Subject: Operating table with four surgical arms, request for a design

Hello,

We make a surgeon's console and instruments for keyhole surgery. Hospitals tell us that arms on carts crowd the theatre and must be undocked whenever the patient is tilted. We want an operating table with four surgical arms built in, which stay docked while the table moves. We expect to sell 60 a year.

The table takes a 250 kg patient on a surface at least 1,900 mm long. At its lowest the pad is no higher than 950 mm, and it rises by at least 250 mm. We need 25° of tilt head up and head down, 15° to either side, the back up by 50°, and split, removable legs that fold down by 80°. Side rails are the European 25 x 10 mm.

Each arm carries 2 kg, reaches at least 800 mm from shoulder to wrist and inserts an instrument by 200 mm. The instrument must turn about the incision without tugging at it. Our sterile adapter is a plate 109 x 56 x 3 mm with six couplings, 30 mm apart in two rows 23 mm apart, each needing 0.5 N m. The cannula has a notched tab of 16 x 10 x 18 mm. Drapes must find no loose cables.

The base may take 1,300 x 600 mm of floor, and the whole may weigh 700 kg. It must roll over a 10 mm threshold. Supply is 230 V, 1,500 W. If the mains fail, the team needs 60 minutes to finish. Nothing may sink without power, and staff must be able to clear the arms in an emergency. Expect blood, saline and disinfectant. IEC 60601-1, 60601-2-46 and 80601-2-77 apply.

Building one should cost us no more than 160,000 euros. Our contract manufacturer has machining, sheet metal, welding, printing, painting and board assembly, and buys from foundries, forges, moulders, extruders, gear makers and upholsterers.

Regards,
Head of product, surgical systems

---

**1. What the table has to hold**

A 250 kg patient can put 2,450 N on the seat, 1,660 N on the back, 1,320 N on one leg plate or 800 N on the head section. Each section is sized for its own worst share, and the lift for all four together, 6,230 N. An arm weighs about 34 kg. Its worst case is stretched out level with 2 kg on the tool.

**2. Arms that follow the patient**

Arms standing on the base would leave the tilt drive lightly loaded. But at 25° of tilt a port 600 mm from the pivot moves by 2 x 600 x sin 12.5° = 260 mm, and four docked arms would have to follow it exactly. I hang them from the tilting frame, two a side and 328 mm apart, so they move with the patient at lift and tilt. The tilt drives pay for this. The arms don't follow the back section; whether it must move with them docked has to be asked of the buyer.

**3. An incision that stays still**

The remote centre could be computed by moving all the joints together, but then any control error pulls on the body wall. I use a parallelogram with links of 125 and 250 mm. Its pitch axes lean by about 20°, so that the roll, pitch and tool axes meet in one point.

Steel bands on 54 mm pulleys keep the links parallel. At J7's peak of 66 N m a band pulls 66 / 0.027 = 2,440 N. It has five plies of 0.1 mm: each bends at 193,000 x 0.1 / 54 = 357 MPa, where a single 0.5 mm strip would see 1,790. The pull adds 2,440 / (8 x 0.5) = 610, so the bands' fatigue life has to be worked out.

**4. Two joint sizes for 36 joints**

Each arm has nine rotary joints: two swings (A1, A2) and J1 to J7. A drive designed for each joint would spread the cost over nine small series. One large size everywhere fails too: gear and motor weigh 1.2 kg more than the small ones, and three of them at the wrist, 0.93 m out, add 33 N m to a shoulder with nothing to spare. So A1 to J3 share a 200 N m cartridge and J4 to J7 one of 45 N m. Each has a strain wave gear, motor, brake, two encoders and driver board.

- **J1:** about 196 N m, an estimate to be tested. The motor gives 1.7 x 160 x 0.75 = 204 N m, and the gear bears 240 at J1's speed; the cartridge is rated at 200.
- **J2, J3:** about 100 N m of 200.
- **A1:** some 28 kg lies beyond the shoulder, so the bending moment, without the swing link's own weight, is 196 + 28 x 9.81 x 0.305 = 280 N m. The gear's bearing is rated at 258, so a lower bar carries a second bearing under each swing link; how the two share the load has to be worked out. With the top 30° down, A1 turns against 280 x sin 30° = 140 N m.
- **A2:** 236 N m of bending on the same 258 N m bearing, which bears the arm's weight as well; to be tested.
- **J4, J5:** tool and drive ask (2 x 0.77 + 2 x 0.66) x 9.81 = 28 N m, and the links about 8 more, of 45. J6 and J7 carry less.
- **Insertion:** a ball screw gives 60 N over 250 mm. Six geared motors of 0.5 N m turn the couplings through sprung discs.

**5. Lifting and tilting inside a narrow column**

- **Lift:** 3.3 kN of table and arms, 6.2 kN of load and 0.2 kN of friction make 9.7 kN. The ball screw actuator is rated at 12 kN.
- **Guides:** the column's moment reaches some 2,270 N m. On blocks 96 mm apart that is 2,270 / (2 x 0.096) = 11.8 kN sideways each, of 26.5. Four M6 screws can't hold this by friction, so each block has two 6 mm dowels.
- **Tilt:** patient and four arms stretched toward the head ask much the same 2,270 N m. The actuator gives 25 kN x 85.1 mm = 2,127 N m at its weakest angle and 2,553 at its peak, so the controller must limit poses. A lever of 130 mm instead of 100 would ask less force, but the case would then reach 152 mm from the column's middle, where the collar opens to 138.
- **Side tilt:** only 52 mm is free between crank and cross member. A ball screw unit like the tilt's is 70 mm across, so a 50 mm hydraulic cylinder does this, at 790 N m.
- **Back:** 1,660 x 0.18 + 800 x 0.75 = 899 N m before its own weight, on two self-locking drives of 600. With the 1,660 N further out, on the extension, it would be about 1,350, above their rating but below their peak of 1,200 each.
- **Legs:** 1,320 x 0.368 = 486 N m before its own weight, on one such drive each.

**6. A low, heavy base**

With all four arms stretched over one side and no patient, about 800 N m tips the table over the jacks' feet. The rest of it holds back with 464 x 9.81 x 0.242 = 1,100 N m. The cast iron frame, about 145 kg, gives much of that; in aluminium the ratio would fall from 1.4 to 1.1. Tipping over the foot end, with a patient sitting there, is to be tested. At the legs' tips 250 kg put 2,450 x 0.67 = 1,640 N m over the jacks' feet. With the lighter parts left out, base and column hold back with 262 x 9.81 x 0.344 = 884 N m, the tilting frame with its drives and back beams with 85 x 9.81 x 0.333 = 278, and the arms, with their weight at the roots, with 136 x 9.81 x 0.311 = 415: 1,577 in all, too little. So the controller must fold the arms toward the head before anyone sits there, until their weight lies 600 mm inside the feet's edge. They then hold with 800, and all together with 1,962, 1.2 times what tips. The iron also takes the heat of supply and computer, so no fan is needed.

A cover only 152 mm above the floor leaves room for 75 mm castors, which roll less easily than larger ones. Four hydraulic jacks take the weight in use.

**7. Power, stops and fluids**

The 1,500 W supply gives 31 A at 48 V. The computer shares it out, so four arms can't all draw their full 10 A. A 38.4 V, 22 Ah battery takes over through diodes. Neither source takes current back, so a shunt regulator absorbs what a sinking top returns.

Brakes, lock valves and self-locking gears hold the table and every arm joint without power; only the instrument couplings have no brake. Each arm has a stop button, and a key that drives it clear on mains or battery, even with the computer dead. With mains and battery dead, a press on any stop button wakes a 1.1 Ah rescue battery under the seat deck, which has its own charger and fuse. At 9 A it lasts 1.1 / 9 x 60 = 7 minutes. To draw out an instrument by 250 mm at 15 mm/s and swing the arm by 45° at 1.5° a second takes 17 + 30 = 47 s, so four arms need about 3.

One 4.5 mm harness an arm runs from board to board through the joints' 13 mm sleeves; its two heavy drive cores pass the boards by. Bellows, wipers, gaskets and drains keep fluids from the electrics.

**8. How the pieces are made**

- **Six arm housings, 240 a year each:** sand cast A356. That is too few for die casting tools, and milling hollow shapes wastes metal. Each has one core, draft and 2.5 mm of stock on machined seats.
- **Base frame:** sand cast iron over one core, with seats and spot faces machined.
- **Links, cheeks, beams, carriers:** milled 6061, with 7075 for the shoulder cheeks. Pockets have radii that a cutter can follow.
- **Column and gimbal:** milled S355. The mast is sawn square tube.
- **Shafts, pulleys, motor housings:** turned aluminium. Pivot pins are 42CrMo4.
- **Shrouds and base covers:** stainless 304, laser cut and bent, for disinfectant.
- **Caps and covers:** printed PA12; most shapes are needed 240 times a year or less, too few for a mould.
- **Decks and pads:** routed phenolic laminate; foam with a sprayed, seamless skin.
- **Bought:** gears, motors, brakes, bearings, actuators, guide rails, pumps, hinge drives, batteries and supply.

**9. Assembly and service**

1. Fit castors, jacks and electrics to the base frame.
2. Build the column aside and bolt it down; add skirts, covers, shrouds and gimbal.
3. Add cross members, arm carriers, seat beams and hinge drives, then wrap the split bellows round.
4. Run in each cartridge on the bench.
5. Bolt each A1 drive into its carrier. Build the rest of the arm aside, from the root outward, laying the harness as it grows, and hang it under that drive. Bearings are pressed on the bench; the pitch neck's inner ring is bonded to its shaft, so fitting it puts no press force through J7's reducer.
6. Fit the lower bars, then sections, decks and pads.

For service the end cover comes off alone, over the fuses. Once the next link is off, a joint's drive comes out as one cartridge; at A1 the lower bar's bonded journals, and at J7 the bonded neck bearing, must first be warmed and drawn off.

**10. Check against the brief**

The model that follows doesn't have the stronger hinge drives and the longer cheeks yet, and they hold up its release; folding the arms is software, due before the first patient.

- **Patient 250 kg:** missed at a leg's tip, where 1,320 N ask 1,320 x 0.67 = 880 N m, above the drive's rated 600 though below its peak of 1,200. All four hinge drives must be rated for 1,000 N m, on slower gearing; whether the seat beams still have room for them has to be worked out. Met on paper at lift, at tilt with the arms' poses limited, and at back and legs with each load in the middle of its section; to be load tested. Side tilt under the patient's weight is still to be calculated.
- **Arm, 2 kg:** J1 has only 2% in hand at full stretch; to be tested. If the weighed arm asks more, J1 needs a stronger motor.
- **Reach 800 mm:** met, 931.
- **Insertion 200 mm:** met, 250.
- **Still incision:** met in geometry; stiffness to be tested.
- **Surface 1,900 mm:** met, 2,106.
- **Height 950 mm, rise 250 mm:** met, 841 and 300; 941 and 300 on the longer cheeks.
- **Tilt 25°:** met, 30° both ways.
- **Side tilt 15°:** missed at the lowest height, where the lower bars would meet the shrouds and only 5° is left. The full 20° comes after 115 mm of lift, with the head down by no more than 15°; at 30° head down, 5° remains. Four arms stretched over one side ask 1,120 N m, above the 790, so the controller must keep some of them folded. The column's cheeks must be 100 mm longer, with tilt rod and bellows to match: at 15° with the top level the lower bars would then pass 760 - 248 = 512 mm up over the shrouds, whose collar ends at 444. How rod, bellows and cables move on the longer cheeks has to be worked out.
- **Back 50°:** met, 60°.
- **Legs 80°:** 90°, but only with the top raised; missed at the lowest height. On the longer cheeks the tips would stay 818 - 655 = 163 mm up at 80°, clear of the 152 mm cover.
- **Split, removable legs:** met, with two catches each.
- **Rails, adapter, cannula:** rails met, 25 x 10. Adapter seat and cannula socket, 16.1 x 10.1 x 18, suit the sizes given, but the buyer must confirm where notch, pegs and pin holes lie. The couplings get their 0.5 N m with nothing in hand; to be tested.
- **No loose cables on the arms:** met.
- **Base 1,300 x 600 mm:** met, 1,178 x 530.
- **Mass 700 kg:** about 600, to be weighed.
- **Threshold 10 mm:** 14 clear, but from a standstill the two leading castors ask 300 x 9.81 x 25.5 / 27.5 = 2,730 N of push, too much for staff. A run-up is to be tested; if it fails, larger castors are needed, and room for them under the cover has to be worked out.
- **230 V, 1,500 W:** missed at full load. The supply gives 1,500 W, for which it draws 7 A, about 1,600 W, from the mains; the computer must hold the load lower.
- **60 minutes on battery:** 22 Ah / 12 A = 1.8 hours; to be tested.
- **Holding without power:** J1's brake holds 1.5 x 160 = 240 N m against 196; what the brakes of lift and tilt hold has to be settled with their makers. To be tested.
- **Clearing the arms:** met by design on mains, battery or rescue battery; to be tested. With all three dead the arms stay held and there is no crank; only instruments and cannulas come off by hand. That stays open: the arms need a hand release, unless the buyer agrees to go without.
- **Fluids and standards:** to be tested.
- **160,000 euros:** not costed; quotes must settle it before release. Two joint sizes, sand castings and printed covers serve it.

design.py (build123d, millimetres) builds the pieces and their assembly, and ends with product, the parts list, where each made piece names the folder of its shop programs. Its other words: bodies: what moves as one, the first standing still; joins: how the copies of a body hold; joints: a tree, each at 0 in the pose drawn; stops: copies that meet at the end of a range; loops: pins that close a linkage; couples: gears, screws, belts and cables; followers: pushed along until they touch; springs: their two ends; cables: drawn only; order: each copy with the way it comes from, and how far; show: about six seconds of the product at work; slings: cloth or cord fast to two bodies; carries: the load of its use; yearly: how many are made in a year; spec: the ratings, loads, sizes and flows of such a product; drives: what moves each axis; tools: tool points with their payload. Part 1 of 6:

FILE: design.py
"""Operating table with four built-in surgical arms."""

import functools
import math
from bisect import bisect
from contextlib import contextmanager
from itertools import accumulate

from build123d import *


CUT = Mode.SUBTRACT
HERE = Location()
FLIP = Rot(180, 0, 0)
UP, DOWN = (0, 0, 1), (0, 0, -1)
PITCH = {2: 0.4, 2.5: 0.45, 3: 0.5, 4: 0.7, 5: 0.8, 6: 1.0, 8: 1.25, 10: 1.5, 12: 1.75}
CLEAR = {2: 2.4, 2.5: 2.9, 3: 3.4, 4: 4.5, 5: 5.5, 6: 6.6, 8: 9, 10: 11, 12: 13.5}
HEAD = {2: 3.8, 2.5: 4.5, 3: 5.5, 4: 7, 5: 8.5, 6: 10, 8: 13, 10: 16, 12: 18}  # ISO 4762
COUNTERBORE = {2: 4.4, 2.5: 5, 3: 6.5, 4: 8, 5: 10, 6: 11, 8: 15, 10: 18, 12: 20}
SUNK_HEAD = 2.24  # ISO 10642, times the thread's diameter
LEAD_IN = 0.3
EDGE_BREAK = 0.3  # cut edges of sheet that a hand meets are brushed off by so much
ALU, HARD_ALU, CAST_ALU, STEEL, STAINLESS = "aluminium 6061-T6", "aluminium 7075-T6", "aluminium A356", "structural steel S355", "stainless steel 304"
WHITE, COVER_WHITE, GREY, SATIN = "#e9eaec paint", "#e9eaec plastic", "#77787a paint", "#d5d6d8 paint"

# ---------------------------------------------------------------- the list of pieces

PIECES, MAKERS, FEATURES = {}, {}, []


def listed(name, entry, function):
    """Enters a piece. Its solid carries the holes and machined pockets that were cut into it."""
    @functools.cache
    @functools.wraps(function)
    def make():
        first = len(FEATURES)
        part = function()
        part.features = FEATURES[first:]
        del FEATURES[first:]
        return part
    PIECES[name], MAKERS[name] = entry, make
    return make


def made(name, material, finish, **more):
    return lambda function: listed(name, {"folder": name.lower().replace(" ", "_"), "material": material, "finish": finish, **more}, function)


def bought(name, sold_as, material, finish, grams, **more):
    return lambda function: listed(name, {"bought": sold_as, "material": material, "finish": finish, "grams": grams, **more}, function)


def threads(place, points, size, depth):
    """The tapped holes of a bought unit."""
    return [{"male": False, "d": size, "pitch": PITCH[size], "from": list((place * Pos(x, y)).position), "to": list((place * Pos(x, y, -depth)).position)} for x, y in points]


# ---------------------------------------------------------------- sketches

def facing(origin, z, x=None):
    return Plane(origin, x_dir=x or ((1, 0, 0) if abs(z[0]) < 0.9 else (0, 1, 0)), z_dir=z).location


FRONT = facing((0, 0, 0), (0, -1, 0))  # sketch in x and z, extrude toward -y
ALONG = facing((0, 0, 0), (1, 0, 0))  # sketch in y and z, extrude along x


def polar(radius, angle):
    return radius * math.cos(math.radians(angle)), radius * math.sin(math.radians(angle))


def circle_of(count, diameter, start=0):
    return [polar(diameter / 2, start + 360 * k / count) for k in range(count)]


def grid(xs, ys):
    return [(x, y) for x in xs for y in ys]


def both(value, about=0):
    return about - value, about + value


def corners(points, closed=True):
    """For each point (x, y[, z], radius): where its rounding starts, its middle and its end."""
    for k, (corner, radius) in enumerate(points):
        if not radius or not closed and k in (0, len(points) - 1):
            yield corner, None, corner
            continue
        a, b = (points[k - 1][0] - corner).normalized(), (points[(k + 1) % len(points)][0] - corner).normalized()
        half = math.radians(a.get_angle(b)) / 2
        yield corner + a * radius / math.tan(half), corner + (a + b).normalized() * radius * (1 / math.sin(half) - 1), corner + b * radius / math.tan(half)


def chain(bends, closed=True):
    edges = []
    for (start, middle, end), following in zip(bends, bends[1:] + [bends[0] if closed else None]):
        if middle is not None:
            edges.append(Edge.make_three_point_arc(start, middle, end))
        if following and (following[0] - end).length > 1e-6:
            edges.append(Edge.make_line(end, following[0]))
    return Wire(edges)


def outline(*points, r=0):
    """A face through corners (x, y) or (x, y, radius); r rounds those that name no radius."""
    face = Face(chain(list(corners([(Vector(p[0], p[1]), p[2] if len(p) > 2 else r) for p in points]))))
    return face if face.normal_at().Z > 0 else -face


def oblong(x0, x1, y0, y1, r=0):
    return outline((x0, y0), (x1, y0), (x1, y1), (x0, y1), r=r)


def disc(d, x=0, y=0):
    return Face(Wire.make_circle(d / 2, Plane((x, y, 0))))


def around(*circles):
    """A face drawn taut, anticlockwise, round circles (x, y, radius); a negative radius lies outside and bends it inward."""
    ways = []
    for (x0, y0, r0), (x1, y1, r1) in zip(circles, circles[1:] + circles[:1]):
        ways.append(math.degrees(math.atan2(y1 - y0, x1 - x0) + math.asin((r0 - r1) / math.hypot(x1 - x0, y1 - y0))) - 90)
    bends = []
    for k, (x, y, r) in enumerate(circles):
        turn_by = (ways[k] - ways[k - 1]) % 360 - (360 if r < 0 else 0)
        start, middle, end = (Vector(x, y) + Vector(*polar(r, ways[k - 1] + turn_by * f)) for f in (0, 0.5, 1))
        bends.append((start, middle if r else None, end))
    return Face(chain(bends))


def stadium(x0, x1, width, y=0):
    return around((x0, y, width / 2), (x1, y, width / 2))


# ---------------------------------------------------------------- features

def prism(face, z0, z1, place=HERE):
    return Solid.extrude(face.moved(Pos(0, 0, z0)), (0, 0, z1 - z0)).moved(place)


def spun(profile, place=HERE):
    """A solid of revolution about z from corners (diameter, z) or (diameter, z, radius)."""
    return Solid.revolve(outline(*[(p[0] / 2, *p[1:]) for p in profile]).moved(Rot(90, 0, 0)), 360, Axis.Z).moved(place)


def pad(face, z0, z1, place=HERE, mode=Mode.ADD):
    extrude(face.moved(place * Pos(0, 0, z0)), z1 - z0, dir=Plane(place).z_dir, mode=mode)


def turn(profile, place=HERE, mode=Mode.ADD):
    revolve(outline(*[(p[0] / 2, *p[1:]) for p in profile]).moved(place * Rot(90, 0, 0)), Plane(place).location.z_axis, mode=mode)


def led_in(profile, size):
    """The profile with its square outside corners chamfered."""
    spin = sum(a[0] * b[1] - b[0] * a[1] for a, b in zip(profile, profile[1:] + profile[:1]))
    out = []
    for k, corner in enumerate(profile):
        at, before, after = (Vector(p[0] / 2, p[1]) for p in (corner, profile[k - 1], profile[(k + 1) % len(profile)]))
        a, b = before - at, after - at
        if len(corner) == 2 and corner[0] and b.cross(a).Z * spin > 0 and a.get_angle(b) < 100 and min(a.length, b.length) > 2.9 * size:
            out += [(round(2 * p.X, 3), round(p.Y, 3)) for p in (at + a.normalized() * size, at + b.normalized() * size)]
        else:
            out.append(corner)
    return out


def turned(profile):
    """The body of a turned piece, with a lead-in on every end and shoulder."""
    FEATURES.append({"kind": "turned", "place": HERE, "profile": led_in(profile, LEAD_IN)})
    turn(FEATURES[-1]["profile"])


def tube(outer, inner, z0, z1, place=HERE, mode=Mode.ADD):
    turn([(inner, z0), (outer, z0), (outer, z1), (inner, z1)], place, mode)


def round_edges(builder, radius, z, place=HERE):
    """Rounds the outer rim of the flat face at that height."""
    level = Plane(place * Pos(0, 0, z))
    flats = [f for f in builder.faces().filter_by(level) if abs(level.to_local_coords(f.center()).Z) < 1e-4]
    rim = max(flats, key=lambda f: f.area)
    FEATURES.append({"kind": "round", "place": facing(level.origin, tuple(rim.normal_at())), "rim": rim.outer_wire(), "radius": radius})
    fillet(rim.outer_wire().edges(), radius)


def break_rim(builder, end):
    """Breaks the outer rim of the top (-1) or the bottom face (0)."""
    chamfer(builder.faces().sort_by(Axis.Z)[end].outer_wire().edges(), EDGE_BREAK)


def drill(place, points, d, depth, bore=None, sink=None, ream=False):
    """Holes that go down from place; bore: a counterbore (diameter, depth); sink: a countersink's diameter."""
    mouth = [(bore[0], 0), (bore[0], -bore[1]), (d, -bore[1])] if bore else [(sink, 0), (d, (d - sink) / 2)] if sink else [(d, 0)]
    tip = [(d - 0.15, -depth), (d - 0.15, -depth - 0.6), (0, -depth - 0.6 - 0.3 * (d - 0.2))] if ream else [(0, -depth)]
    add([spun([(0, 0), *mouth, (d, -depth), *tip], place * Pos(x, y)) for x, y in points], mode=CUT)
    FEATURES.extend({"kind": "hole", "place": place * Pos(x, y), "d": d, "depth": depth, "bore": bore, "sink": sink, "ream": ream} for x, y in points)


def spot_face(place, points, d, depth):
    """Flats for a screw's head to bear on, or for a drill to start on."""
    add([prism(disc(d, x, y), -depth, 0, place) for x, y in points], mode=CUT)
    FEATURES.extend({"kind": "spot", "place": place * Pos(x, y), "d": d, "depth": depth} for x, y in points)


def clearance(place, points, size, depth, head=None):
    """Holes for screws; head: "sunk", or the depth of a counterbore."""
    drill(place, points, CLEAR[size], depth, bore=(COUNTERBORE[size], head) if head and head != "sunk" else None, sink=SUNK_HEAD * size if head == "sunk" else None)


def tap(place, points, size, depth, through=False):
    """Tapped holes; a blind one is drilled two pitches deeper than its thread."""
    core, deep = round(size - PITCH[size], 2), depth + 2 * PITCH[size]
    tip = [(0, -depth)] if through else [(core, -depth), (core, -deep), (0, -deep - 0.3 * core)]
    add([spun([(0, 0), (size, 0), (size, -depth), *tip], place * Pos(x, y)) for x, y in points], mode=CUT)
    FEATURES.extend({"kind": "tap", "place": place * Pos(x, y), "d": size, "depth": depth, "through": through} for x, y in points)


def tapped(place, points, size, depth):
    """The tapped holes of a bought unit."""
    add([Solid.make_cylinder(size / 2, depth).moved(place * Pos(x, y, -depth)) for x, y in points], mode=CUT)


def pocket(place, face, depth, above=0.0):
    """A machined face or recess, depth below place; it also clears what stands up to above over it."""
    if depth + above:
        pad(face, -depth, above, place, CUT)
    FEATURES.append({"kind": "pocket", "place": place, "face": face, "depth": depth})


def seat(place, d, depth):
    """A bored seat, H7, with its lead-in."""
    turn([(0, 0), (d + 2 * LEAD_IN, 0), (d, -LEAD_IN), (d, -depth), (0, -depth)], place, CUT)
    FEATURES.append({"kind": "seat", "place": place, "d": d, "depth": depth})


# ---------------------------------------------------------------- sculpted bodies

def section(x, y0, y1, z0, z1, n, mid, slope, side):
    """The outline across X at x: y0 to y1 wide at height mid, z0 to z1 high. n: 2 an ellipse, 3 full, 6 nearly square; (above, below) if they differ. Both halves lean in from mid by slope, the draft."""
    y, half, edges = (y0 + y1) / 2, (y1 - y0) / 2, []
    for high, power in zip((z1 - mid, z0 - mid), n if isinstance(n, tuple) else (n, n)):
        if abs(high) < 1e-6:
            edges.append(Edge.make_line((x, y1, mid), (x, y0, mid)))
            continue
        lean = min(slope * abs(high), 0.6 * half)
        turns = [k * math.pi / 400 for k in range(401)]
        rise = [abs(math.sin(t)) ** (2 / power) if 0 < k < 400 else 0 for k, t in enumerate(turns)]
        fine = [Vector(x, y + (half - lean * r) * math.copysign(abs(math.cos(t)) ** (2 / power), math.cos(t)), mid + high * r) for t, r in zip(turns, rise)]
        run = [0, *accumulate((b - a).length for a, b in zip(fine, fine[1:]))]
        spots = [(bisect(run, s := run[-1] * k / 12) - 1, s) for k in range(1, 12)]
        points = [fine[0], *(fine[i] + (fine[i + 1] - fine[i]) * ((s - run[i]) / (run[i + 1] - run[i])) for i, s in spots), fine[-1]]
        ways = [Vector(0, -lean, way * high).normalized() * (run[-1] / 12) for way in (1, -1)]
        edges.append(Edge.make_spline(points, ways, parameters=list(range(13)), scale=False))
    return Wire([edges[side < 0], Edge.make_line((x, y0, mid), (x, y1, mid))] if side else edges)


def rounded(s, depth, how):
    """Rows that close the end s over depth: a "dome", a barrel about "y" or "z" (which narrows at its tip, for draft), or "flat" with an edge of that radius."""
    x, y0, y1, z0, z1, n, mid = s
    y, out = (y0 + y1) / 2, []
    for f in (0.12, 0.2, 0.3, 0.4, 0.5, 0.6, 0.7, 0.8, 0.87, 0.93, 0.97, 0.99, 1):
        fy, fz = {"dome": (f, f), "y": (1, f), "z": (f, 1 - (1 - f) ** 4 * 1.3), "flat": (1, 1)}[how]
        edge = abs(depth) * (1 - f) * (how == "flat")
        out.append((x + depth * (1 - math.sqrt(1 - f * f)), y + (y0 - y) * fy + edge, y + (y1 - y) * fy - edge, mid + (z0 - mid) * fz + edge, mid + (z1 - mid) * fz - edge, n, mid))
    return out


def even(rows):
    """Rows at even steps, on curves that pass through the given ones and never overshoot them: a loft through uneven sections bulges."""
    flat = [(*r[:5], *(r[5] if isinstance(r[5], tuple) else (r[5], r[5])), r[6]) for r in rows]
    steps = [math.hypot(b[0] - a[0], max(abs(v - u) for u, v in zip(a[1:5], b[1:5]))) for a, b in zip(flat, flat[1:])]
    rates = [[(v - u) / h for u, v in zip(a, b)] for a, b, h in zip(flat, flat[1:], steps)]
    slopes = [rates[0], *([2 * p * q / (p + q) if p * q > 0 else 0 for p, q in zip(a, b)] for a, b in zip(rates, rates[1:])), rates[-1]]
    out, count = [], min(max(round(sum(steps) / 15), 20), 40)
    for i in range(count):
        s, k = i * sum(steps) / (count - 1), 0
        while k < len(steps) - 1 and s > steps[k]:
            s, k = s - steps[k], k + 1
        t, h = s / steps[k], steps[k]
        r = [(1 + 2 * t) * (1 - t) ** 2 * a + t * (1 - t) ** 2 * h * p + t * t * (3 - 2 * t) * b + t * t * (t - 1) * h * q for a, b, p, q in zip(flat[k], flat[k + 1], slopes[k], slopes[k + 1])]
        out.append((*r[:5], (r[5], r[6]), r[7]))
    return out


def laid(rows, wall, start, end, past):
    rows = [(*r[:5], r[5] if len(r) > 5 else 2.5, r[6] if len(r) > 6 else (r[3] + r[4]) / 2) for r in rows]
    if wall:
        slope = lambda k, i: (rows[min(k + 1, len(rows) - 1)][i] - rows[max(k - 1, 0)][i]) / (rows[min(k + 1, len(rows) - 1)][0] - rows[max(k - 1, 0)][0])
        rows = [(r[0], *(r[i] + wall * math.hypot(1, slope(k, i)) * (1 if i % 2 else -1) for i in range(1, 5)), *r[5:]) for k, r in enumerate(rows)]
    for way, how in ((1, start), (-1, end)):
        first, rest = (rows[0], rows[1:]) if way > 0 else (rows[-1], rows[-2::-1])
        first = (first[0] + way * (wall if how else -past * bool(wall)), *first[1:])
        rows = ((rounded(first, way * max(how[0] - wall, 1), how[1]) if how else [first]) + rest)[::way]
    return even(rows)


def body(rows, wall=0.0, start=None, end=None, side=0, past=1.0, draft=1.5, at=Plane.XY):
    """A smooth solid along X through rows (x, y0, y1, z0, z1, n, mid); n and mid may be left off; mid = z0 (a flat bottom) is for solid bodies with square or dome ends only.
    start, end: (depth, "dome", "y", "z" or "flat") closes that end inside the first or last x, round or with an edge radius, and the next row lies further in than depth; None cuts it square and leaves it open.
    With wall: the room inside, which runs past an open end. side: 1 or -1 gives only what lies above or below mid; a room then reaches 1 past it, so that a half shell is the one less the other. at: where X, Y and Z lie."""
    rows = [(*r[:6], r[6] - side * bool(wall)) for r in laid(rows, wall, start, end, past)]
    near = [(rows[max(k - 1, 0)], rows[min(k + 1, len(rows) - 1)]) for k in range(len(rows))]
    steep = [min(math.hypot(1, max(abs(b[1] - a[1]), abs(b[2] - a[2])) / (b[0] - a[0])), 4) for a, b in near]
    return Solid.make_loft([at * section(*r, math.tan(math.radians(draft)) * s, side) for r, s in zip(rows, steep)])


# ---------------------------------------------------------------- standard parts

def screw_piece(kind, size, length):
    """Cap screws are class 12.9 with zinc flake, countersunk ones stainless A4-80; all are set with medium thread lock."""
    name = f"{'Sunk screw' if kind == 'ISO10642' else 'Screw'} M{size}x{length}"

    def make_screw():
        with BuildPart() as screw:
            if kind == "ISO10642":
                top = 0
                turn([(0, 0), (SUNK_HEAD * size, 0), (size, (1 - SUNK_HEAD) * size / 2), (size, -length), (0, -length)])
            else:
                top = size
                turn([(0, size), (HEAD[size], size), (HEAD[size], 0), (size, 0), (size, -length), (0, -length)])
            pad(outline(*circle_of(6, 0.8 * size)), top - 0.45 * size, top, mode=CUT)
        return screw.part
    if name not in PIECES:
        listed(name, {"bought": f"{kind} M{size}x{length}", "finish": "stainless steel" if kind == "ISO10642" else "zinc steel"}, make_screw)
    return name


def ring(outer, inner, z0, z1):
    with BuildPart() as part:
        tube(outer, inner, z0, z1)
    return part.part


def bush(outer, inner, z0, z1):
    with BuildPart() as part:
        turned([(inner, z0), (outer, z0), (outer, z1), (inner, z1)])
    return part.part


BEARING_BORE, BEARING_D, BEARING_W, INNER_RING_D = 25, 37, 7, 28.8  # 6805
BEARING_SEAT, JOURNAL = BEARING_D - 0.02, BEARING_BORE + 0.01  # light press fits, N7 and k5
listed("Bearing inner ring", {"bought": "BEARING 6805"}, lambda: ring(INNER_RING_D, BEARING_BORE, 0, BEARING_W))
listed("Bearing outer ring", {"bought": "BEARING 6805"}, lambda: ring(BEARING_D, INNER_RING_D + 0.2, 0, BEARING_W))
PIVOT_BEARING = "angular contact ball bearing 71805, 25 x 37 x 7, 25 degrees, sealed, for mounting in pairs"
bought("Pivot bearing inner ring", PIVOT_BEARING, "bearing steel", "bright steel", 9)(lambda: ring(INNER_RING_D, BEARING_BORE, 0, BEARING_W))
bought("Pivot bearing outer ring", PIVOT_BEARING, "bearing steel", "bright steel", 13)(lambda: ring(BEARING_D, INNER_RING_D + 0.2, 0, BEARING_W))
DOWEL_GRIP, DOWEL_PLAY = 0.02, 0.02  # the hole that keeps a dowel is reamed so much under size, and its mate so much over
for _size, _length, _grams in ((2, 16, 0.4), (4, 10, 1), (4, 30, 3), (6, 28, 6), (8, 18, 7), (10, 30, 18)):
    bought(f"Dowel {_size}x{_length}", f"hardened dowel pin {_size} m6 x {_length}, steel, ISO 8734", "hardened steel", "bright steel", _grams)(functools.partial(ring, _size, 0, 0, _length))

# ---------------------------------------------------------------- joint cartridges
# z = 0 is the output face; the cartridge lies below it. The link that holds it ends at RIM, the link that it turns begins at -PILOT.
# The reducers are strain wave gears of sizes 32 and 20, with flexsplines of 80 and 50, in light housings that are made to order, as are brakes and seals.

PILOT, RIM, NOSE = 2, -3, -4
JOINT_SCREWS = 6
SLEEVE_D, SLEEVE_BORE, SHAFT_BORE, WAVE_BORE = 16, 13, 18, 24
BRAKE_D, BRAKE_H, BOARD_D, BOARD_T = 50, 8, 64, 1.6
BOARD_HOLES, LEAD_HOLE, BRAKE_LEAD = circle_of(2, 57, 90), polar(28, 45), polar(23.5, 120)
OUTPUT_T, SEAL_W, WINDING, CUP_T = 14, 4, 5, 1
SHIELD_BOSS, SHIELD_SPIGOT, SHIELD_D, SHIELD_RIM, BRAKE_DEEP = 42, 62, 65, 6, 14.5
# The rear bearing takes the wave generator's thrust both ways: its outer ring lies between the shield's lip and the brake's magnet, its inner ring between the shaft's shoulder and the hub of the brake's disc.
SHIELD_LIP, RING_PROUD, BRAKE_HUB_D, BRAKE_RELIEF = 2.5, 0.3, 27, 0.5
DOWEL_D, DOWEL_H = 3, 3
# Each encoder ring has two tracks of 32 and 31 pole pairs, whose field dies out within 1 mm; a chip lies under the middle of each pair of tracks.
CARRIER_T, RING_BACK, RING_FACE, OUTPUT_TRACKS, MOTOR_TRACKS = 1, 1.3, 2.6, 11.25, 18.35


class Drive:
    """The sizes of one cartridge, and the faces that links give it."""

    def __init__(self, name, **sizes):
        self.name = name
        vars(self).update(sizes)
        self.flange_holes = circle_of(self.flange_screws, self.flange_pcd, 180 / self.flange_screws)
        self.output_holes = circle_of(JOINT_SCREWS, self.output_pcd, 30)
        self.dowel = polar(self.output_pcd / 2, 180)
        self.stack_top = self.gear_end - WINDING - 1
        self.stack_end = self.stack_top - self.stack
        self.wall = self.stack_end + self.nested  # front of the end shield, whose boss lies inside the motor
        self.brake = self.wall - SHIELD_LIP - BEARING_W
        self.rings = self.brake - BRAKE_H - 2.5
        self.board = self.brake - BRAKE_DEEP
        self.rear = self.board + SHIELD_RIM

    def housing(self, place):
        """Bore, shoulder and threads in the link that holds the cartridge."""
        seat(place * Pos(0, 0, RIM), self.flange, RIM - self.shoulder)
        pocket(place * Pos(0, 0, self.shoulder), disc(self.room), self.shoulder - self.room_end)
        tap(place * Pos(0, 0, self.shoulder), self.flange_holes, self.flange_screw, 2 * self.flange_screw + 2)

    def mount(self, place, thick, head=None, bore=20):
        """Pilot, dowel hole, cable hole and screw holes in the link that the cartridge turns."""
        seat(place * Pos(0, 0, -PILOT) * FLIP, self.output, PILOT)
        drill(place * FLIP, [self.dowel], DOWEL_D + 0.1, DOWEL_H + 1)
        if head:
            clearance(place * Pos(0, 0, thick), self.output_holes, self.output_screw, thick, head)
        else:
            clearance(place * FLIP, self.output_holes, self.output_screw, thick + 2)
        if bore:
            drill(place * FLIP, [(0, 0)], bore, thick + (0 if head else 2))


# At 75 % efficiency the motors give 1.7 x 160 x 0.75 = 204 and 0.5 x 120 x 0.75 = 45 N m. The large gear bears 178 N m at 2000 rpm, and 240 at the 800 rpm that it runs.
LARGE = Drive("Large", size=32, flange=112, flange_pcd=104, flange_screws=12, flange_screw=4, flange_top=-8, flange_back=-16, shoulder=-20, nose=92, seal=88, gear=92, gear_end=-47, case=96, room=97, room_end=-38,
              output=76, output_pcd=58, output_screw=6, wave=80, wave_w=12, motor=85, stack=16, air=63, rotor_bore=51, nested=6, lead=polar(36.5, 45), shell=90,
              ratio=160, rated=200, peak=300, tilting=258, motor_nm=1.7, grams=(630, 510, 340, 385, 120))
SMALL = Drive("Small", size=20, flange=80, flange_pcd=73, flange_screws=6, flange_screw=3, flange_top=-8, flange_back=-14, shoulder=-17, nose=66, seal=62, gear=60, gear_end=-38, case=65, room=67, room_end=-30,
              output=54, output_pcd=40, output_screw=4, wave=50, wave_w=8, motor=60, stack=10, air=43, rotor_bore=33, nested=-1, lead=LEAD_HOLE, shell=65,
              ratio=120, rated=45, peak=66, tilting=124, motor_nm=0.5, grams=(260, 240, 80, 145, 41))


def motor_housing(d):
    stepped = d.case > d.shell
    back = d.stack_end - (WINDING + 1 if stepped else 2)
    with BuildPart() as housing:
        turned([(d.gear + 0.04, d.flange_back), (d.flange - 0.4, d.flange_back), (d.flange - 0.4, d.shoulder), (d.case, d.shoulder), *[(d.case, d.gear_end - 3), (d.shell, d.gear_end - 3)] * stepped, (d.shell, d.rear),
                (SHIELD_SPIGOT + 0.04, d.rear), (SHIELD_SPIGOT + 0.04, back), (d.motor - 3, back), (d.motor - 3, d.stack_end), (d.motor + 0.04, d.stack_end),
                *[(d.motor + 0.04, d.gear_end - 0.5), (d.gear + 0.04, d.gear_end - 0.5)] * stepped])
        clearance(Pos(0, 0, d.flange_back), d.flange_holes, d.flange_screw, d.flange_back - d.shoulder)
        if stepped:
            drill(Pos(0, 0, d.rear) * FLIP, [(d.lead[0], -d.lead[1])], 3, back - d.rear)  # the motor's leads
    return housing.part


def rotor_shaft(d):
    """Wave generator, magnets, brake disc and encoder ring are bonded on with retaining compound."""
    hub, collar, end, top = d.rotor_bore - 0.04, d.rotor_bore + 3, WAVE_BORE - 0.04, d.gear_end + d.wave_w - 0.5
    with BuildPart() as shaft:
        turned([(SHAFT_BORE, top), (end, top), (end, d.gear_end), (WAVE_BORE + 3, d.gear_end), (WAVE_BORE + 3, d.stack_top + 2),
              (collar, d.stack_top + 2), (collar, d.stack_top), (hub, d.stack_top), (hub, d.wall + 1), (BEARING_BORE + 3, d.wall + 1), (BEARING_BORE + 3, d.wall - SHIELD_LIP),
              (JOURNAL, d.wall - SHIELD_LIP), (JOURNAL, d.brake + RING_PROUD), (end, d.brake + RING_PROUD), (end, d.rings), (end - 1, d.rings), (end - 1, d.rings - CARRIER_T), (SHAFT_BORE, d.rings - CARRIER_T)])
    return shaft.part


def cable_sleeve(d):
    with BuildPart() as sleeve:
        turned([(SLEEVE_BORE, -0.5), (SLEEVE_D + 3, -0.5), (SLEEVE_D + 3, -2), (SLEEVE_D + 0.46, -2), (SLEEVE_D + 0.46, -OUTPUT_T), (SLEEVE_D, -OUTPUT_T), (SLEEVE_D, d.rings - RING_BACK),
              (SLEEVE_D - 0.64, d.rings - RING_BACK), (SLEEVE_D - 0.64, d.rings - RING_FACE), (SLEEVE_BORE, d.rings - RING_FACE)])
    return sleeve.part


def reducer_housing(d):
    cup = d.wave + 2 * CUP_T + 0.3
    ledge = -OUTPUT_T + (-0.1 if cup < d.output else CUP_T + 0.1)
    with BuildPart() as housing:
        turn([(d.seal, NOSE), (d.nose, NOSE), (d.nose, d.flange_top), (d.flange - 0.04, d.flange_top), (d.flange - 0.04, d.flange_back), (d.gear, d.flange_back), (d.gear, d.gear_end),
              (cup, d.gear_end), (cup, ledge), (d.output + 0.1, ledge), (d.output + 0.1, NOSE - SEAL_W), (d.seal, NOSE - SEAL_W)])
        tapped(Pos(0, 0, d.flange_top), d.flange_holes, CLEAR[d.flange_screw], d.flange_top - d.flange_back)
    return housing.part


def reducer_output(d):
    """The output flange with the flexspline's cup."""
    cup = d.wave + 2 * CUP_T + 0.1
    with BuildPart() as output:
        turn([(SLEEVE_D + 3.5, 0), (d.output - 1, 0), (d.output - 0.03, -0.5), (d.output - 0.03, -OUTPUT_T), (SLEEVE_D + 0.5, -OUTPUT_T), (SLEEVE_D + 0.5, -2), (SLEEVE_D + 3.5, -2)])
        turn([(d.wave - 10, -OUTPUT_T), (d.wave - 10, CUP_T - OUTPUT_T), (cup, CUP_T - OUTPUT_T), (cup, d.gear_end + 0.5), (d.wave + 0.1, d.gear_end + 0.5), (d.wave + 0.1, -OUTPUT_T)])
        tapped(HERE, d.output_holes, d.output_screw, OUTPUT_T - 2)
        pad(disc(DOWEL_D, *d.dowel), 0, DOWEL_H)
    return output.part


def stator(d):
    with BuildPart() as part:
        tube(d.motor, d.air, d.stack_end, d.stack_top)
        tube(d.motor - 4, d.air + 1, d.stack_end - WINDING, d.stack_top + WINDING)
    return part.part


for _d in (LARGE, SMALL):
    _gear = f"strain wave reducer, size {_d.size}, hollow, with crossed roller bearing, {_d.ratio} to 1, {_d.rated} N m, {_d.peak} N m peak, {_d.tilting} N m tilting"
    _motor = f"frameless torque motor {_d.motor} x {_d.stack}, bore {_d.rotor_bore}, {_d.motor_nm} N m, 48 V"
    bought(f"{_d.name} reducer housing", _gear, "alloy steel", "grey steel", _d.grams[0])(functools.partial(reducer_housing, _d))
    bought(f"{_d.name} reducer output", _gear, "bearing steel", "bright steel", _d.grams[1], threads=threads(HERE, _d.output_holes, _d.output_screw, OUTPUT_T - 2))(functools.partial(reducer_output, _d))
    bought(f"{_d.name} wave generator", _gear, "alloy steel", "bright steel", _d.grams[2])(functools.partial(ring, _d.wave, WAVE_BORE, _d.gear_end, _d.gear_end + _d.wave_w))
    bought(f"{_d.name} stator", _motor, "laminated steel and copper", "copper", _d.grams[3])(functools.partial(stator, _d))
    bought(f"{_d.name} rotor", _motor, "steel ring with neodymium magnets", "nickel", _d.grams[4])(functools.partial(ring, _d.air - 1.2, _d.rotor_bore, _d.stack_end, _d.stack_top))
    bought(f"{_d.name} lip seal", f"shaft seal {_d.output} x {_d.seal} x {SEAL_W}, FKM", "rubber FKM", "black rubber", 8)(functools.partial(ring, _d.seal, _d.output, NOSE - SEAL_W, NOSE))

BRAKE = "spring-applied brake 1.5 N m, 36 V 6 W, hollow, 50 x 10"


@bought("Brake magnet", BRAKE, "steel", "blackened steel", 72)
def make_brake_magnet():
    """Its back bears on the bearing's outer ring only."""
    bore, relief = BRAKE_HUB_D + 1, BEARING_D - 4
    with BuildPart() as magnet:
        turn([(relief, 0), (BRAKE_D, 0), (BRAKE_D, -BRAKE_H), (bore, -BRAKE_H), (bore, -BRAKE_RELIEF), (relief, -BRAKE_RELIEF)])
    return magnet.part


@bought("Brake disc", BRAKE, "steel", "grey steel", 23)
def make_brake_disc():
    """Its hub runs through the magnet to the bearing's inner ring."""
    with BuildPart() as part:
        tube(BRAKE_D - 7, WAVE_BORE, -BRAKE_H - 2.3, -BRAKE_H - 0.3)
        tube(BRAKE_HUB_D, WAVE_BORE, -BRAKE_H - 0.3, 0)
    return part.part


bought("Output encoder ring", "magnetic nonius encoder ring 29 x 15.4, 32 pole pairs of 1.28, absolute 18 bit", "steel", "dark grey", 3)(lambda: ring(29, SLEEVE_D - 0.6, -RING_FACE, -RING_BACK))


@bought("Motor encoder ring", "magnetic nonius encoder ring 44 x 23 on a steel carrier, 32 pole pairs of 2, absolute 18 bit", "steel", "dark grey", 13)
def make_motor_encoder_ring():
    with BuildPart() as part:
        turn([(WAVE_BORE - 1, 0), (44, 0), (44, -RING_FACE), (30.4, -RING_FACE), (30.4, -CARRIER_T), (WAVE_BORE - 1, -CARRIER_T)])
    return part.part


@made("Large motor housing", ALU, "aluminium")
def make_large_motor_housing():
    return motor_housing(LARGE)


@made("Small motor housing", ALU, "aluminium")
def make_small_motor_housing():
    return motor_housing(SMALL)


@made("End shield", ALU, "aluminium")
def make_end_shield():
    """It closes either motor housing, and holds rear bearing, brake and board; z = 0 is the front of its boss."""
    brake = SMALL.brake - SMALL.wall
    end = brake - BRAKE_DEEP
    with BuildPart() as shield:
        turned([(BEARING_D - 4, 0), (SHIELD_BOSS, 0), (SHIELD_BOSS, -BEARING_W), (SHIELD_SPIGOT, -BEARING_W), (SHIELD_SPIGOT, end + SHIELD_RIM), (SHIELD_D, end + SHIELD_RIM), (SHIELD_D, end),
                (BRAKE_D + 0.04, end), (BRAKE_D + 0.04, brake + RING_PROUD), (BEARING_SEAT, brake + RING_PROUD), (BEARING_SEAT, -SHIELD_LIP), (BEARING_D - 4, -SHIELD_LIP)])
        tap(Pos(0, 0, end) * FLIP, BOARD_HOLES, 2.5, 6)
        drill(Pos(0, 0, end) * FLIP, [(LEAD_HOLE[0], -LEAD_HOLE[1])], 3, -BEARING_W - end)  # the small motor's leads
    return shield.part


@made("Large rotor shaft", HARD_ALU, "aluminium")
def make_large_rotor_shaft():
    return rotor_shaft(LARGE)


@made("Small rotor shaft", HARD_ALU, "aluminium")
def make_small_rotor_shaft():
    return rotor_shaft(SMALL)


@made("Large cable sleeve", ALU, "aluminium")
def make_large_cable_sleeve():
    return cable_sleeve(LARGE)


@made("Small cable sleeve", ALU, "aluminium")
def make_small_cable_sleeve():
    return cable_sleeve(SMALL)


@made("Driver board", "FR4", "green")
def make_driver_board():
    with BuildPart() as board:
        tube(BOARD_D, SLEEVE_BORE, 0, BOARD_T)
        drill(Pos(0, 0, BOARD_T), BOARD_HOLES, 2.7, BOARD_T)
        for (x, y), d in ((LEAD_HOLE, 3), (BRAKE_LEAD, 2)):
            drill(Pos(0, 0, BOARD_T), [(x, -y)], d, BOARD_T)
    return board.part


# ---------------------------------------------------------------- arm: lengths between the axes

SWING, HUB_FACE = 160, 53  # A1 to A2; height of the A2 output over the A1 output
SHOULDER_X, SHOULDER_Z = 145, -38  # J1 from the A2 output
SNOUT, ROLL_FACE, UPPER_ARM = 80, 187, 213  # J1 to the barrel's seam and to the J2 output; from there to J3
ELBOW_OFFSET, FORE_FACE, FOREARM, TIP = 82, 215, 310, -25  # J3 to the J4 axis and output; from there to J5
WRIST_Z, WRIST_X = 118, 68  # J6 output from the J5 output
PITCH_X, PITCH_Y, PITCH_FACE = 58, 52, 52  # J7 along, beside and above the roll axis
LINK_1, LINK_2, TOOL_PLANE, TOOL_Y = 125, 250, 88, 72
SKEW = math.degrees(math.atan(TOOL_PLANE / math.sqrt(LINK_2 ** 2 - PITCH_Y ** 2)))  # the pitch axes lean, so that the roll axis meets the remote centre
TOE = math.degrees(math.asin(PITCH_Y / LINK_2))
RAKE = math.degrees(math.asin(TOOL_Y / LINK_1))  # the stage against the first link, so that the tool axis meets it too
LOBE = Pos(PITCH_X, 0, 0) * Rot(0, SKEW, 0) * Pos(0, PITCH_Y, 0) * Rot(0, 0, -TOE)
CABLE_D, FLAT_T, TAIL_T, TAIL_HOLE = 4.5, 0.3, 0.5, 6.5  # the harness and the flat cable; each key comes with a ribbon lead, whose plug of 5 x 2.8 passes the hole beneath it
CABLE_ASIDE = 3  # where the harness bends into a bore it lies toward the far side, clear of the mouth's edge
FEED_D, FEED_H = 2, 4.7  # the harness's two drive cores of 1.5 mm2, and their height over the seat of a driver board as they pass it

BIG_D, SLIM_D, WALL = 120, 90, 5
BARREL, CHEEK_IN, CHEEK_OUT, COVER_OUT, CHEEK_D = 50, 51, 63, 70, 118  # half widths across shoulder and elbow
BARREL_DRIVE = facing((0, BARREL - RIM, 0), (0, 1, 0))
IDLER = facing((0, -BARREL, 0), (0, -1, 0))
CHEEK_T, COVER_T, COVER_WALL = CHEEK_OUT - CHEEK_IN, COVER_OUT - CHEEK_OUT, 2
RING_W, LIGHTS, LIGHT_LEAD = 16, 12, 11

# ---------------------------------------------------------------- swing link and shoulder base

SWING_D, SWING_LOW, LID_T = 92, -52, 3
SWING_DRIVE = Pos(SWING, 0, HUB_FACE)
SWING_LID_HOLES = [*grid([66], both(24)), *[(SWING + x, y) for x, y in circle_of(2, 105, 90)], (SWING + 52.5, 0)]
LID_EDGE, SWING_WAY_ANGLE, SWING_SPOT = 52, 110, (14, 7.5)  # the harness's way starts on a spot face: diameter, depth
SWING_WAY = Pos(62, 0, -41) * Rot(0, SWING_WAY_ANGLE, 0)


def swing_outline():
    return around((0, 0, SWING_D / 2), (85, -70, -30), (SWING, 0, BIG_D / 2), (85, 70, -30))


def swing_lid_outline(play=0):
    r = 6 - play
    return around((LID_EDGE + 6, 26, r), (LID_EDGE + 6, -26, r), (85, -70, -36 - play), (SWING, 0, BIG_D / 2 - 3 - play), (85, 70, -36 - play))


@made("Swing link", ALU, WHITE)
def make_swing_link():
    under = Pos(0, 0, SWING_LOW) * FLIP
    with BuildPart() as link:
        pad(swing_outline(), SWING_LOW, PILOT)
        pad(disc(BIG_D, SWING), PILOT, HUB_FACE + RIM)
        LARGE.housing(SWING_DRIVE)
        pad(disc(LARGE.room, SWING), SWING_LOW, HUB_FACE + LARGE.shoulder, mode=CUT)
        pad(swing_lid_outline(), SWING_LOW, SWING_LOW + LID_T, mode=CUT)
        pad(oblong(58, SWING - 20, -17, 17, 11), SWING_LOW, -6, mode=CUT)
        spot_face(SWING_WAY, [(0, 0)], *SWING_SPOT)
        drill(SWING_WAY, [(0, 0)], 12, 66)  # it passes the harness's plugs
        seat(under, BEARING_SEAT, BEARING_W)  # outboard bearing
        pocket(under * Pos(0, 0, -BEARING_W), disc(BEARING_D - 4), 1.5)  # clears the inner ring
        LARGE.mount(FLIP, -SWING_LOW, head=-SWING_LOW - 14)
        tap(under * Pos(0, 0, -LID_T), SWING_LID_HOLES, 3, 7)
    return link.part


@made("Swing lid", ALU, WHITE)
def make_swing_lid():
    with BuildPart() as lid:
        pad(swing_lid_outline(0.3), 0, LID_T)
        clearance(FLIP, SWING_LID_HOLES, 3, LID_T, "sunk")
    return lid.part


BASE_T, BASE_END = 18, 54
BASE_BOLTS, BASE_DOWELS = grid((20, 33), [8]), grid((-8, 44), [8])  # x and z; the dowels take the cheeks' moment, the screws hold them on
BASE_CAP_HOLES, STOP_BUTTON, BASE_KEY = [(-50, 0), (44, -12)], (30, 22), Pos(-30, 0) * Rot(0, 0, 90)
BASE_CABLE_X, CAP_T = 7, 6
BASE_WAY, BASE_WAY_W = [(-3, 0), (BASE_CABLE_X + 3, CHEEK_IN + 15)], 11
STOP_D, STOP_DEEP, STOP_NUT_T, PLINTH, STOP_LEAD = 16, 20, 4, 3, (4, 0, 10)  # a stop button for a 16.2 hole, IEC 60947-5-5


def base_outline(half):
    return outline((-BIG_D / 2, -half, 46), (BASE_END, -half, 6), (BASE_END, half, 6), (-BIG_D / 2, half, 46))


@made("Shoulder base", ALU, WHITE)
def make_shoulder_base():
    with BuildPart() as base:
        pad(base_outline(CHEEK_IN), -PILOT, BASE_T)
        LARGE.mount(Rot(0, 0, 30), BASE_T, head=8)
        pad(around(*[(x, y, BASE_WAY_W / 2) for x, y in BASE_WAY]), 6, BASE_T, mode=CUT)  # cable way, between the seats of two screws
        pad(disc(STOP_D + 2, *STOP_BUTTON) + around((*STOP_LEAD[:2], 3.5), (*STOP_BUTTON, 3.5)), 6, BASE_T, mode=CUT)  # the stop button's contacts and lead
        for side in (1, -1):
            flank = facing((0, side * CHEEK_IN, 0), (0, side, 0))
            tap(flank, [(x, -side * z) for x, z in BASE_BOLTS], 6, 12)
            drill(flank, [(x, -side * z) for x, z in BASE_DOWELS], 8 - DOWEL_GRIP, 10, ream=True)
        tap(Pos(0, 0, BASE_T), BASE_CAP_HOLES, 3, 7)
    return base.part

@made("Shoulder base cap", "PA12", COVER_WHITE)
def make_shoulder_base_cap():
    with BuildPart() as cap:
        pad(base_outline(CHEEK_IN - 0.3), 0, CAP_T)
        round_edges(cap, 3, CAP_T)
        pad(stadium(-7, 7, 16), CAP_T - 2, CAP_T, BASE_KEY, CUT)
        pad(disc(TAIL_HOLE), 0, CAP_T, BASE_KEY, CUT)
        pad(stadium(BASE_KEY.position.X, 0, 6), 0, 1, mode=CUT)  # way of the key's lead
        turn([(0, CAP_T), (34, CAP_T), (31, CAP_T + PLINTH), (0, CAP_T + PLINTH)], Pos(*STOP_BUTTON))
        drill(FLIP, upside([STOP_BUTTON]), STOP_D + 0.2, CAP_T + PLINTH, bore=(27, CAP_T))  # room for the nut and its socket spanner
        clearance(Pos(0, 0, CAP_T), BASE_CAP_HOLES, 3, CAP_T, "sunk")
    return cap.part


@bought("Key pad", "sealed membrane key on a steel backer, oval 30 x 16, two contacts, with lead and plug", "polyester", "#26282c plastic", 2)
def make_key_pad():
    with BuildPart() as key:
        pad(stadium(-7, 7, 15.6), 0, 2.4)
        turn([(0, 2.4), (8, 2.4), (7, 3), (0, 3)])
    return key.part


def stop_thread(male, start, end):
    return [{"male": male, "d": STOP_D, "pitch": 1, "from": [0, 0, start], "to": [0, 0, end]}]


@bought("Stop button", "compact emergency stop button 16 mm, latching, twist release, 2 NC, 20 deep, with lead and plug", "polycarbonate", "#d8402a plastic", 12, threads=stop_thread(True, 0, -10))
def make_stop_button():
    with BuildPart() as button:
        turn([(0, -STOP_DEEP), (STOP_D - 1.5, -STOP_DEEP), (STOP_D - 1.5, -10), (STOP_D, -10), (STOP_D, 0), (20, 0), (20, 2), (16, 2), (16, 6), (26, 6), (26, 10, 3), (0, 10)])
    return button.part


bought("Stop button nut", "panel nut M16 x 1, 19 across flats", "brass", "nickel", 3, threads=stop_thread(False, 0, STOP_NUT_T))(lambda: prism(outline(*circle_of(6, 21.9)) - disc(STOP_D), 0, STOP_NUT_T))


# ---------------------------------------------------------------- cheeks and their covers
# A cheek's sketch has the joint's axis at its origin; z runs outward from the drive's output face.

CHEEK_FACE = CHEEK_T - PILOT
LEG_END, LEG_W = -UPPER_ARM + 60, 62
ELBOW_BOLTS, ELBOW_CABLE = grid((LEG_END + 2, LEG_END + 66), both(19)), (LEG_END + 36, 0)
ELBOW_COVER_HOLES = [(LEG_END - 18, 0), (48, 0)]
SHOULDER_BOLTS, SHOULDER_DOWELS = ([(x - SHOULDER_X, z - SHOULDER_Z) for x, z in points] for points in (BASE_BOLTS, BASE_DOWELS))
SHOULDER_CABLE = (BASE_CABLE_X - SHOULDER_X, 12 - SHOULDER_Z)
SHOULDER_COVER_HOLES, SHOULDER_BOSS = [(-88, 26), (48, 0)], (-140, 48)


def elbow_cheek_outline(inset=0):
    r = LEG_W / 2
    return around((LEG_END, 0, r - inset), (-58.5, -r - 12, -12 - inset), (0, 0, CHEEK_D / 2 - inset), (-58.5, r + 12, -12 - inset))


def shoulder_cheek_outline(inset=0):
    top, tail = BASE_T + CAP_T - SHOULDER_Z, -SHOULDER_X - 6
    return around((tail, top - 13, 13 - inset), (-112, 22, -14 - inset), (-88, -2, 10 - inset), (-66, -27, -12 - inset), (0, 0, CHEEK_D / 2 - inset), (-50.5, 52, -13 - inset), (-84, top - 12, 12 - inset))


def flipped(face):
    return -face.mirror(Plane.XZ)


def cheek(shape, bolts, cover_holes, cable=None, dowels=()):
    """With a cable hole it takes the drive's output; without, it carries the idler's stub."""
    with BuildPart() as plate:
        pad(shape, -PILOT, CHEEK_FACE)
        if cable:
            LARGE.mount(HERE, CHEEK_FACE, head=6, bore=24)
            drill(Pos(0, 0, CHEEK_FACE), [cable], 14, CHEEK_T)
        else:
            tube(BEARING_BORE + 3, 0, RIM, -PILOT)
            tube(JOURNAL, 0, RIM - BEARING_W, RIM)
            drill(Pos(0, 0, CHEEK_FACE), [(0, 0)], 16, CHEEK_FACE - RIM + BEARING_W)
            pad(disc(76), 4, CHEEK_FACE, mode=CUT)
        clearance(Pos(0, 0, CHEEK_FACE), bolts, 6, CHEEK_T, 6)
        if dowels:
            drill(Pos(0, 0, -PILOT) * FLIP, upside(dowels), 8 + DOWEL_PLAY, 8.2, ream=True)
        tap(Pos(0, 0, CHEEK_FACE), cover_holes, 3, 7)
    return plate.part


def cheek_cover(shape, inside, holes, boss=None):
    """A seam parts its round plate from its leg; the two are one piece."""
    with BuildPart() as cover:
        pad(shape, 0, COVER_T)
        round_edges(cover, 4, COVER_T)
        pad((disc(CHEEK_D - 2) - disc(CHEEK_D - 2 - 2 * SEAM_W)) & oblong(-CHEEK_D, -CHEEK_D / 4, *both(CHEEK_D)), COVER_T - SEAM_DEEP, COVER_T, mode=CUT)
        if boss:
            turn([(0, COVER_T), (12, COVER_T), (10, COVER_T + 1), (0, COVER_T + 1)], Pos(*boss))
        pad(inside, 0, COVER_T - COVER_WALL, mode=CUT)
        for x, y in holes:
            pad(disc(10, x, y), 0, COVER_T - 1)
        clearance(Pos(0, 0, COVER_T), holes, 3, COVER_T, "sunk")
    return cover.part


def upside(points):
    return [(x, -y) for x, y in points]


@made("Elbow drive cheek", ALU, WHITE)
def make_elbow_drive_cheek():
    return cheek(elbow_cheek_outline(), ELBOW_BOLTS, ELBOW_COVER_HOLES, ELBOW_CABLE)


@made("Elbow idler cheek", ALU, WHITE)
def make_elbow_idler_cheek():
    return cheek(elbow_cheek_outline(), ELBOW_BOLTS, ELBOW_COVER_HOLES)


@made("Elbow cover", "PA12", COVER_WHITE)
def make_elbow_cover():
    return cheek_cover(elbow_cheek_outline(), elbow_cheek_outline(3), ELBOW_COVER_HOLES)


@made("Shoulder drive cheek", HARD_ALU, WHITE)
def make_shoulder_drive_cheek():
    return cheek(flipped(shoulder_cheek_outline()), upside(SHOULDER_BOLTS), upside(SHOULDER_COVER_HOLES), upside([SHOULDER_CABLE])[0], upside(SHOULDER_DOWELS))


@made("Shoulder idler cheek", HARD_ALU, WHITE)
def make_shoulder_idler_cheek():
    return cheek(shoulder_cheek_outline(), SHOULDER_BOLTS, SHOULDER_COVER_HOLES, dowels=SHOULDER_DOWELS)


@made("Shoulder drive cover", "PA12", COVER_WHITE)
def make_shoulder_drive_cover():
    return cheek_cover(flipped(shoulder_cheek_outline()), flipped(shoulder_cheek_outline(3)), upside(SHOULDER_COVER_HOLES), *upside([SHOULDER_BOSS]))


@made("Shoulder idler cover", "PA12", COVER_WHITE)
def make_shoulder_idler_cover():
    return cheek_cover(shoulder_cheek_outline(), shoulder_cheek_outline(3), SHOULDER_COVER_HOLES, SHOULDER_BOSS)


# ---------------------------------------------------------------- shoulder and elbow: barrels about y, cast and parted on y = 0

STOCK = 2.5  # machining allowance of the castings
BARREL_AXIS = facing((0, 0, 0), (0, 1, 0))
SEAT_BACK = BARREL - RIM + LARGE.room_end + 4
SHOULDER_SNOUT, ELBOW_SNOUT = facing((SNOUT, 0, 0), (1, 0, 0)), facing((SNOUT, 0, -ELBOW_OFFSET), (1, 0, 0))
SHOULDER_SEAM_D, SNOUT_T = 124, 14
BARREL_JOINT = {"Large": (circle_of(4, 78, 45), 6, 60), "Small": (circle_of(4, 55, 45), 5, 42)}  # screws, their size, the pilot
ELBOW_BEND = [(-3, -12, 88, 46, 49), (2, -45, 66, 46, 47), (18, -70, 38, 45.5, 46), (46, -80.5, 11, 45.5, 45.5), (SNOUT, -ELBOW_OFFSET, 0, 45.5, 45.5)]  # x, z, lean, half widths


def barrel_skin():
    return spun([(0, -BARREL), (BIG_D, -BARREL), (BIG_D + 2, 0), (BIG_D, BARREL), (0, BARREL)], BARREL_AXIS)


def barrel_room():
    inside, raw = BIG_D - 2 * WALL, LARGE.room - 2 * STOCK
    return spun([(0, -BARREL), (BEARING_D - 9, -BARREL), (BEARING_D - 9, 9 - BARREL), (inside, 9 - BARREL, 4), (inside, SEAT_BACK - 8, 4), (raw, SEAT_BACK), (raw, BARREL - 14), (LARGE.flange - 2 * STOCK, BARREL - 14),
                 (LARGE.flange - 2 * STOCK, BARREL), (0, BARREL)], BARREL_AXIS)


def seat_keep_out():
    return spun([(0, SEAT_BACK - 2), (BIG_D + 2, SEAT_BACK - 2), (BIG_D + 16, BARREL + 20), (0, BARREL + 20)], BARREL_AXIS) + spun([(0, -BARREL - 20), (BIG_D + 16, -BARREL - 20), (BIG_D + 16, 8 - BARREL), (0, 8 - BARREL)], BARREL_AXIS)


def bend_loft(wall):
    return Solid.make_loft([Wire([Edge.make_ellipse(high - wall + 0.01, wide - wall, Plane((x, 0, z), x_dir=(math.sin(math.radians(lean)), 0, math.cos(math.radians(lean))),
                                                                                          z_dir=(math.cos(math.radians(lean)), 0, -math.sin(math.radians(lean)))))]) for x, z, lean, wide, high in ELBOW_BEND])


@functools.cache
def shoulder_skin():
    return barrel_skin() + spun([(0, 8), (94, 8), (116, 52, 60), (SHOULDER_SEAM_D, SNOUT), (0, SNOUT)], ALONG)


@functools.cache
def shoulder_room():
    throat = spun([(0, 20), (88, 20), (106, SNOUT - SNOUT_T, 4), (0, SNOUT - SNOUT_T)], ALONG) - seat_keep_out()
    return barrel_room() + throat + prism(disc(BARREL_JOINT["Large"][2] - 2 * STOCK), 58, SNOUT, ALONG)


@functools.cache
def elbow_skin():
    return barrel_skin() + bend_loft(0)


@functools.cache
def elbow_room():
    throat = bend_loft(WALL + 0.5) - seat_keep_out() - prism(disc(200), -SNOUT_T, 5, ELBOW_SNOUT)
    return barrel_room() + throat + prism(disc(BARREL_JOINT["Small"][2] - 2 * STOCK), -SNOUT_T - 4, 0, ELBOW_SNOUT)


ELBOW_GROOVE, SEAM_W, SEAM_DEEP = facing((BIG_D / 2, 0, -14), (1, 0, 0)), 1.6, 0.7


def barrel_link(skin, room, snout, drive, groove=None):
    holes, size, pilot = BARREL_JOINT[drive.name]
    with BuildPart() as link:
        add(skin)
        add(room, mode=CUT)
        pocket(BARREL_DRIVE * Pos(0, 0, RIM), disc(BIG_D + 6), 0, above=20)
        LARGE.housing(BARREL_DRIVE)
        pocket(IDLER, disc(BIG_D + 6), 0, above=20)
        seat(IDLER, BEARING_SEAT, BEARING_W)
        pocket(IDLER * Pos(0, 0, -BEARING_W), disc(BEARING_D - 4), 3)
        pocket(snout, disc(BIG_D + 14), 0)
        seat(snout, pilot, 4)
        tap(snout, holes, size, SNOUT_T + 1, through=True)
        if groove:
            pocket(groove, stadium(-40, 40, 4), 3.2)
    return link.part


@made("Shoulder link", CAST_ALU, WHITE)
def make_shoulder_link():
    return barrel_link(shoulder_skin(), shoulder_room(), SHOULDER_SNOUT, LARGE)


@made("Elbow link", CAST_ALU, WHITE)
def make_elbow_link():
    return barrel_link(elbow_skin(), elbow_room(), ELBOW_SNOUT, SMALL, ELBOW_GROOVE)


BARREL_FLOOR = 6


def roll_barrel(d, length, root, tip, lid=0):
    """The housing of a roll joint; z = 0 is the drive's output face."""
    holes, size, pilot = BARREL_JOINT[d.name]
    with BuildPart() as barrel:
        turned([(d.flange, RIM), (tip - 1, RIM), (tip, RIM - 0.5), (root, 0.8 - length), (root - 1.6, -length), (pilot - 0.04, -length), (pilot - 0.04, -length - 3), (pilot - 6, -length - 3),
              (pilot - 6, BARREL_FLOOR - length), (d.room, BARREL_FLOOR - length), (d.room, d.shoulder), (d.flange, d.shoulder)])
        tap(Pos(0, 0, d.shoulder), d.flange_holes, d.flange_screw, 2 * d.flange_screw + 2)
        clearance(Pos(0, 0, -length) * FLIP, holes, size, BARREL_FLOOR)
        if lid:  # the seam of a lid inside the elbow; the lid is one with the barrel
            panel = oblong(*both(lid / 2), *both(lid / 2), 5)
            pocket(facing((0, root / 2, -lid), (0, 1, 0)), panel - oblong(*both(lid / 2 - SEAM_W), *both(lid / 2 - SEAM_W), 5 - SEAM_W), 4.5)
    return barrel.part


@made("Shoulder roll barrel", ALU, WHITE)
def make_shoulder_roll_barrel():
    return roll_barrel(LARGE, ROLL_FACE - SNOUT, SHOULDER_SEAM_D, CHEEK_D)


@made("Forearm roll barrel", ALU, WHITE)
def make_forearm_roll_barrel():
    return roll_barrel(SMALL, FORE_FACE - SNOUT, SLIM_D + 1, SLIM_D, lid=36)


def light_ring(d):
    with BuildPart() as part:
        turn([(d - 9.6, -PILOT), (d - 1, -PILOT), (d, 0.5 - PILOT), (d, RING_W - PILOT - 0.5), (d - 1, RING_W - PILOT), (d - 5, RING_W - PILOT), (d - 5, 0), (d - 9.6, 0)])
        add([prism(disc(5), d / 2 - 4, d / 2 + 1, Pos(0, 0, RING_W / 2 - 1) * Rot(0, 0, 360 * k / LIGHTS) * ALONG) for k in range(LIGHTS)], mode=CUT)
    return part.part


@made("Upper arm light ring", "PA12", COVER_WHITE)
def make_upper_arm_light_ring():
    return light_ring(CHEEK_D)


@made("Forearm light ring", "PA12", COVER_WHITE)
def make_forearm_light_ring():
    return light_ring(SLIM_D)


bought("Upper arm lights", "LED ring 113 mm, 12 lamps, 5 V", "polyimide", "#8fe3e8 plastic", 6)(lambda: ring(CHEEK_D - 5.4, CHEEK_D - 9.9, 2, 12))
bought("Forearm lights", "LED ring 85 mm, 12 lamps, 5 V", "polyimide", "#8fe3e8 plastic", 5)(lambda: ring(SLIM_D - 5.4, SLIM_D - 9.9, 2, 12))

# ---------------------------------------------------------------- upper arm and forearm: lofted, cast and parted on y = 0
# Rows: x, z from and to, y from and to, fullness.

PARTED = Plane(origin=(0, 0, 0), x_dir=(1, 0, 0), z_dir=(0, -1, 0))
ROOT = facing((0, 0, 0), (1, 0, 0))
ROOT_T, HUB_D, HUB_END, HUB_SCREW_X = 8, 70, 28, 21
HUB_SCREWS = [Rot(45 + 90 * k, 0, 0) * Pos(HUB_SCREW_X, 0, 0) for k in range(4)]
UPPER_END = 170
UPPER_ROWS = [(-PILOT, -59, 59, -59, 59, 2, 0), (16, -59, 59, -59, 59, 2, 0), (60, -56, 56, -57, 57, 2.4, 0), (120, -51, 50, -55, 55, 2.9, 0), (UPPER_END, -47, 44, -54, 54, 3.2, 0)]
UPPER_ROOM = [(ROOT_T, -46, 46, -42, 42, 2.2, 0), (40, -51, 51, -40, 40, 2.6, 0), (120, -45.5, 44.5, -40, 40, 3.2, 0), (UPPER_END, -41.5, 38.5, -40, 40, 3.6, 0)]
FORE_ROWS = [(-PILOT, -45, 45, -45, 45, 2, 0), (22, -45, 45, -45, 45, 2, 0), (60, -48, 26, -43, 43, 2.5, 0), (105, -52, -2, -38, 38, 3, 0), (150, -56, -19, -33, 33, 3.6, 0), (215, -60, -23, -31, 31, 4, 0),
             (270, -62, -24, -32, 32, 4, 0), (FOREARM + 33, -62, -24, -33, 33, 4, 0)]
FORE_ROOM = [(HUB_END + 1, -32, 30, -32, 32, 2, 0), (60, -43, 19, -38, 38, 2.5, 0), (105, -47, -9, -33, 33, 3, 0), (150, -51, -25, -28, 28, 3.6, 0), (215, -54, -29, -26, 26, 4, 0),
             (270, -55, -32, -27, 27, 4, 0), (FOREARM + 27, -55, -33, -27, 27, 4, 0)]
TIP_DRIVE = facing((FOREARM, 0, TIP), (0, 0, -1))
KEYS = facing((FOREARM - 52, -30, -43), (0, -1, 0))
TIP_HATCH = facing((FOREARM - 42, 0, -61.5), (0, 0, -1))
HATCH_T = 2.5
TIP_HOLES = [(-62, 0), (-14, 0)]
